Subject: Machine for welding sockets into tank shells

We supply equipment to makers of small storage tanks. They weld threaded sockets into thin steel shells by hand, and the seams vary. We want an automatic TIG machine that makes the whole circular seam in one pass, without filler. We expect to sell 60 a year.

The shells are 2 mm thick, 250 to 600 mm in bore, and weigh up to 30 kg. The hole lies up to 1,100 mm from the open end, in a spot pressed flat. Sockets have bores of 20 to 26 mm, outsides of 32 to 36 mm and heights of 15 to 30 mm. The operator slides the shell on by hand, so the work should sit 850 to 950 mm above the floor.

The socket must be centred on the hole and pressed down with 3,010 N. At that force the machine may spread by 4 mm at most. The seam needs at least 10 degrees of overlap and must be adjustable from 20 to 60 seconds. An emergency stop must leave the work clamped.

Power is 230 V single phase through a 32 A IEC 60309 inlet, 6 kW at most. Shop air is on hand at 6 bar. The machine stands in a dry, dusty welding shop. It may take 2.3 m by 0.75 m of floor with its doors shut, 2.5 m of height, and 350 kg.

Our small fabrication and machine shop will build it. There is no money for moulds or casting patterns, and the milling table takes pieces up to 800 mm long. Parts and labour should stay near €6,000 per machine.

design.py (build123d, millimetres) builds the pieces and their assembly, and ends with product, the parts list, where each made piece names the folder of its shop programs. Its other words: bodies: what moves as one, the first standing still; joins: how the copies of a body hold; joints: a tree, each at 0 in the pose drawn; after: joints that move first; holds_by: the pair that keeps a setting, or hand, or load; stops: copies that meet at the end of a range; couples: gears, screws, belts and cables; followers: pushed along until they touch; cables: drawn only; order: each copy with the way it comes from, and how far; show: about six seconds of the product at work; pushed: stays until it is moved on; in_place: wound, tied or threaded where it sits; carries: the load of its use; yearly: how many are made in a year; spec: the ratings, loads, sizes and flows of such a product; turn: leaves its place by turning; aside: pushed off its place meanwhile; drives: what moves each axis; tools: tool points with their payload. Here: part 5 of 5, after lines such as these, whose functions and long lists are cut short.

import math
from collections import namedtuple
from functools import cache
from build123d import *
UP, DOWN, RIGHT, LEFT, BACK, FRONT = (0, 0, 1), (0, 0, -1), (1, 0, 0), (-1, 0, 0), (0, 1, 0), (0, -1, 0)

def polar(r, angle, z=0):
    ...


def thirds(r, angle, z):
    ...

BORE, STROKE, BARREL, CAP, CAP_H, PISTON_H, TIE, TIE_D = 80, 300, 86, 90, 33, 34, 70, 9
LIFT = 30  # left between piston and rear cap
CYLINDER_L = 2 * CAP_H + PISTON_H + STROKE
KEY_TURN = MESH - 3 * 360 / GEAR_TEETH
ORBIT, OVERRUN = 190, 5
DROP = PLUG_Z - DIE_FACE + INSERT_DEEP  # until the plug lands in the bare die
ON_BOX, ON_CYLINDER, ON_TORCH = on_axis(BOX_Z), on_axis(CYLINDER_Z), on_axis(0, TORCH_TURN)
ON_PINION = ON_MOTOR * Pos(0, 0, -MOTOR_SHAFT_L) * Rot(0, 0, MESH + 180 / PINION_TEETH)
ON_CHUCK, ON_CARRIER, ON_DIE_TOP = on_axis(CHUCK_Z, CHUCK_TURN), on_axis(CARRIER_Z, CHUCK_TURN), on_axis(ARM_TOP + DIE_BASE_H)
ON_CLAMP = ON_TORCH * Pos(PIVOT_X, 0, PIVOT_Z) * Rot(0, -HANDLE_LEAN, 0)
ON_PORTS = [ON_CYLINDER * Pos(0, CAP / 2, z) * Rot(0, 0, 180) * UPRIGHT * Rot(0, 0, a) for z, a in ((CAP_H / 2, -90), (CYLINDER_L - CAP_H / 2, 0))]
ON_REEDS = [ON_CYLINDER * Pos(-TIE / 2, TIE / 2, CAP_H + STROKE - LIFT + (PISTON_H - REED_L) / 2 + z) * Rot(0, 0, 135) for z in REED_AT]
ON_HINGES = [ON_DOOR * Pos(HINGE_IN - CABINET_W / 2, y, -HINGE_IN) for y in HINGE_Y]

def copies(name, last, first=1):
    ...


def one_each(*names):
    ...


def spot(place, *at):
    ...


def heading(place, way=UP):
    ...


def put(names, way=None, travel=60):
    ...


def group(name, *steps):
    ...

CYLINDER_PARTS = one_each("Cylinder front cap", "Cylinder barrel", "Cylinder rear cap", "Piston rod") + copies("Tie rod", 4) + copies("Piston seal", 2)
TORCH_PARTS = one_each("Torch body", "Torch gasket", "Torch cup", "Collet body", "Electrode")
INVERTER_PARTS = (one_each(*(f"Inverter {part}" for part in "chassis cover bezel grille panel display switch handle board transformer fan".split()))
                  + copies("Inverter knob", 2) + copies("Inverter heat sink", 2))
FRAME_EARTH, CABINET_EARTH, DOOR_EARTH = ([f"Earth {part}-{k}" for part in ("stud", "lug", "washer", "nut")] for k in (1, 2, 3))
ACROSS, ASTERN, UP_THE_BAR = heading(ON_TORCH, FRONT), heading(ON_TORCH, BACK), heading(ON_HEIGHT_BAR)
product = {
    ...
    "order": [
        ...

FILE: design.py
        group("spindle unit", put("Sleeve-1"), put("Spindle bearing outer ring-1", DOWN), put("Spindle bearing outer ring-2", UP), put("Spindle bracket-1", UP), put(copies("Sleeve screw", 4), UP), put(copies("Dowel", 2), BACK),
              put("@shaft", DOWN, 160), put("Shaft seal-1", DOWN, 210), put("Spindle bearing inner ring-2", UP, 70), put("Gear key-1", polar(1, KEY_TURN)), put("Gear-1", UP), put(["Lock nut-1", "Flag screw-1"], UP),
              put("Stop ring-1", UP)),
        group("pusher", put("Push block-1"), put("Dowel-3", BACK)),
        group("deck", put("Motor deck-1"), put(copies("Deck dowel", 2), BACK), put(copies("Orbit pin", 2), DOWN)),
        group("orbit drive", put("@spindle unit"), put("@deck", UP)),
        group("carriage", put("Carriage plate-1"), put("@orbit drive", FRONT), put("@pusher", FRONT), put(copies("Bracket screw", 4) + copies("Deck screw", 3), BACK),
              put("Gear guard-1", BACK), put(copies("Guard screw", 2), BACK),
              put(copies("Proximity switch", 2), UP), put(copies("Switch nut", 2), UP), put(["Terminal strip-1", "Lead clip-1"], FRONT, 100), put(copies("Strip screw", 2) + ["Lead clip screw-1"], FRONT),
              put("Push stud-1", UP), put("Rod nut-1", UP), put("Coupling-1", UP)),
        put("@carriage", FRONT, 150), put(copies("Block screw", 16), FRONT),
        group("cylinder", put(CYLINDER_PARTS), put("Rod nut-2", DOWN), put(["Check valve-1", "Flow control-1"], BACK), put(copies("Reed switch", 2), heading(ON_REEDS[0], RIGHT))),
        # The rod is screwed into the coupling by its flats, and the cylinder tightened with the head up
        put("@cylinder", UP, 120), put(copies("Cylinder screw", 4), DOWN),
        group("motor", put(["Gearmotor-1", "Gearmotor shaft-1"]), put("Pinion key-1", heading(ON_PINION, RIGHT)), put("Pinion-1", DOWN), put("Pinion set screw-1", heading(ON_PINION, BACK))),
        {"put": ["@motor"], "path": [[0, 0, 42], [0, -130, 0]]}, put(copies("Motor screw", 4), UP, 200), put("Cable clip-1", RIGHT), put("Cable clip screw-1", RIGHT),
        group("floor", put("Head floor-1"), put("Clinch nut-5", RIGHT), put("Clinch nut-6", LEFT), put("Head grommet-3", DOWN)), put("@floor", FRONT, 120),
        group("hood", put("Head hood-1"), put("Hood side-1", LEFT), put(copies("Clinch nut", 2), RIGHT), put(copies("Clinch nut", 4, 3), LEFT), put(copies("Head grommet", 2), UP)), put("@hood", FRONT, 130),
        put(["Cover screw-5", "Cover screw-7"], LEFT), put(["Cover screw-6", "Cover screw-8"], RIGHT), put(copies("Cover screw", 10, 9), UP),
        group("cover", put("Head cover-1"), put(["Stop button-1", "Start button-1"], FRONT), put(["Stop contacts-1", "Start contacts-1"], BACK)), put("@cover", FRONT),
        put(copies("Cover screw", 2), LEFT), put(copies("Cover screw", 4, 3), RIGHT),
        group("torch", put("Torch clamp-1"), put("Stop pin-1", ASTERN), put("Insulator-1", heading(ON_CLAMP)), put(TORCH_PARTS, heading(ON_CLAMP, DOWN), 100), put("Wing screw-1", heading(ON_CLAMP, RIGHT))),
        group("slide", put("Radial slide-1"), put("Height guide-1", ASTERN), put(copies("Guide screw", 2), ACROSS), put("Height bar-1", UP_THE_BAR, 160), put(copies("Bar stop screw", 2), ASTERN),
              put(["Ball plunger body-1", "Ball plunger ball-1"], ASTERN), put("Height knob-1", ACROSS)),
        {"put": ["Torch collar-1"], "path": [[0, 0, -100], [0, -120, 0]]}, put("Collar screw-1", ACROSS),
        put("Hub carrier-1", DOWN), *[put([f"Chuck bearing outer ring-{k}", f"Chuck bearing inner ring-{k}"], DOWN) for k in (1, 2)], put("Circlip-1", DOWN), put("Support washer-1", DOWN),
        put(["Thrust bearing shaft washer-1", "Thrust bearing race-1"], DOWN), put("Insulating plate-1", DOWN), put("Chuck-1", DOWN),
        *[{"put": [copy], "path": [[0, 0, 24], heading(ON_CARRIER, out)]} for name in ("Insulating bush", "Hub screw") for copy, out in zip(copies(name, 3), thirds(120, 0, 0))], put("Centring plug-1", DOWN, 40), put("Chuck screw-1", heading(ON_CHUCK, FRONT)),
        put("@slide", ASTERN), put("Slide washer-1", ASTERN), put("Slide screw-1", ASTERN), {"put": ["@torch"], "path": [list(Vector(ACROSS) * 9), heading(ON_TORCH, (120, 0, 0))]}, put("Pivot screw-1", ASTERN),
        put("Lead arm-1", ASTERN), put(copies("Lead arm screw", 2), UP), put(copies("Lead clip", 3, 2), ASTERN), put(copies("Lead clip screw", 3, 2), ASTERN),
        put("Loom grommet-1", RIGHT), put(one_each("Trigger grommet", "Column grommet", "Lug grommet"), FRONT), put(["Column grommet-2", "Mains inlet-1"], BACK), put(copies("Inlet screw", 4), BACK),
        put("Arm grommet-1", UP), put("Valve grommet-1", RIGHT), *[{"put": [copy], "path": [[0, 0, z], [0, -60, 0], [-260, 0, 0]]} for copy, z in zip(copies("Way grommet", 2), (60, -60))],
        put("Hatch cover-1", LEFT), put(copies("Hatch screw", 8), LEFT),
        group("cabinet", put("Cabinet body-1"), put("Cabinet roof-1", UP), put("Cabinet floor-1", DOWN), put("Cabinet frame-1", RIGHT), *[put(copy, RIGHT) for copy in copies("Cabinet rim", 2)],
              put(copies("Hinge leaf", 2), RIGHT), put(copies("Panel standoff", 4), LEFT), *[put(copy, UP) for copy in CABINET_EARTH], put(copies("Gland", 4), DOWN), put(copies("Gland nut", 4), UP),
              put("Gland insert-1", DOWN)),
        group("panel", put("Mounting plate-1"), put(copies("Standoff", 6) + copies("Clinch nut", 8, 7), LEFT), put("DIN rail-1", RIGHT), put(copies("DIN screw", 2), RIGHT),
              *[put(copy, BACK, 260) for copy in one_each("Breaker", "Contactor", "Terminals", "Power supply")], put("Sequencer board-1", RIGHT), put(copies("Board screw", 6), RIGHT)),
        put("@cabinet", RIGHT), put(copies("Cabinet screw", 4), RIGHT, 180), put("@panel", RIGHT, 180), put(copies("Panel screw", 4), RIGHT, 180),
        group("door", put("Cabinet door-1"), put(copies("Hinge socket", 2), LEFT), *[put(copy, LEFT) for copy in DOOR_EARTH], put("Door gasket-1", LEFT), put("Legend plate-1", RIGHT),
              put(["Speed knob-1", *copies("Selector", 2)], RIGHT), put(["Potentiometer-1", *copies("Selector contacts", 2)], LEFT),
              put(["Latch housing-1", "Latch spindle-1"], RIGHT), put("Latch cam-1", LEFT), put("Cam washer-1", LEFT), put("Cam screw-1", LEFT)),
        {"put": ["@door"], "turn": {"at": spot(ON_HINGES[0]), "axis": DOWN, "angle": 90}, "path": [[0, 0, 14], [0, -80, 0]]},
        put("Duct-1", UP), put(copies("Duct screw", 3), UP), put("Duct lid-1", UP),
        put(copies("Inverter stop", 6) + ["Earth grommet-1"], UP), put(copies("Stop screw", 6), UP),
        group("inverter", put(INVERTER_PARTS), put(copies("Weld plug", 2) + copies("Small plug", 2), FRONT)), put("@inverter", UP),
        group("valve", put(one_each("Valve", "Valve coil", "Valve cap")), put(copies("Air fitting", 2), FRONT), put(["Air fitting-3", *copies("Silencer", 2)], BACK)), put("@valve", RIGHT),
        group("regulator", put(["Regulator-1", "Regulator gauge-1", *copies("Regulator bowl", 2)]), put("Air fitting-4", FRONT), put("Air fitting-5", BACK)), put("@regulator", RIGHT),
        put("Tube clip-1", RIGHT), put(copies("Valve screw", 2) + copies("Regulator screw", 2) + ["Clip screw-1"], RIGHT), {"put": ["Cable tie-1"], "in_place": "tied"},
    ],
    "show": [
        {"move": {"torch radius": 10, "torch height": 43, "torch tilt": 6}, "seconds": 0.5},
        {"move": {"clamp": LIFT, "orbit": -ORBIT, "chuck": ORBIT}, "seconds": 1},
        {"move": {"clamp": -DROP + 2}, "seconds": 0.9},
        {"move": {"orbit": ORBIT, "chuck": -ORBIT}, "seconds": 3.5, "steady": True},
        {"move": {"clamp": LIFT}, "seconds": 0.7},
        {"move": {"clamp": 0, "orbit": 0, "chuck": 0, "torch radius": 0, "torch height": 0, "torch tilt": 0}, "seconds": 1},
    ],
    "carries": [{"on": ["Lower arm-1"], "newtons": 300}],
    "spec": {"grams": 295000, "volts": 230, "watts": 6000, "loads": [{"joint": "clamp", "newtons": 3010}],
             "flows": [{"of": "air", "bar": 6, "in": spot(port, 0, -8, 16), "out": spot(ON_CYLINDER, 0, 29, z), "bore": 5} for port, z in zip(ON_PORTS, (CAP_H + 10, CYLINDER_L - CAP_H - 10))]},
}
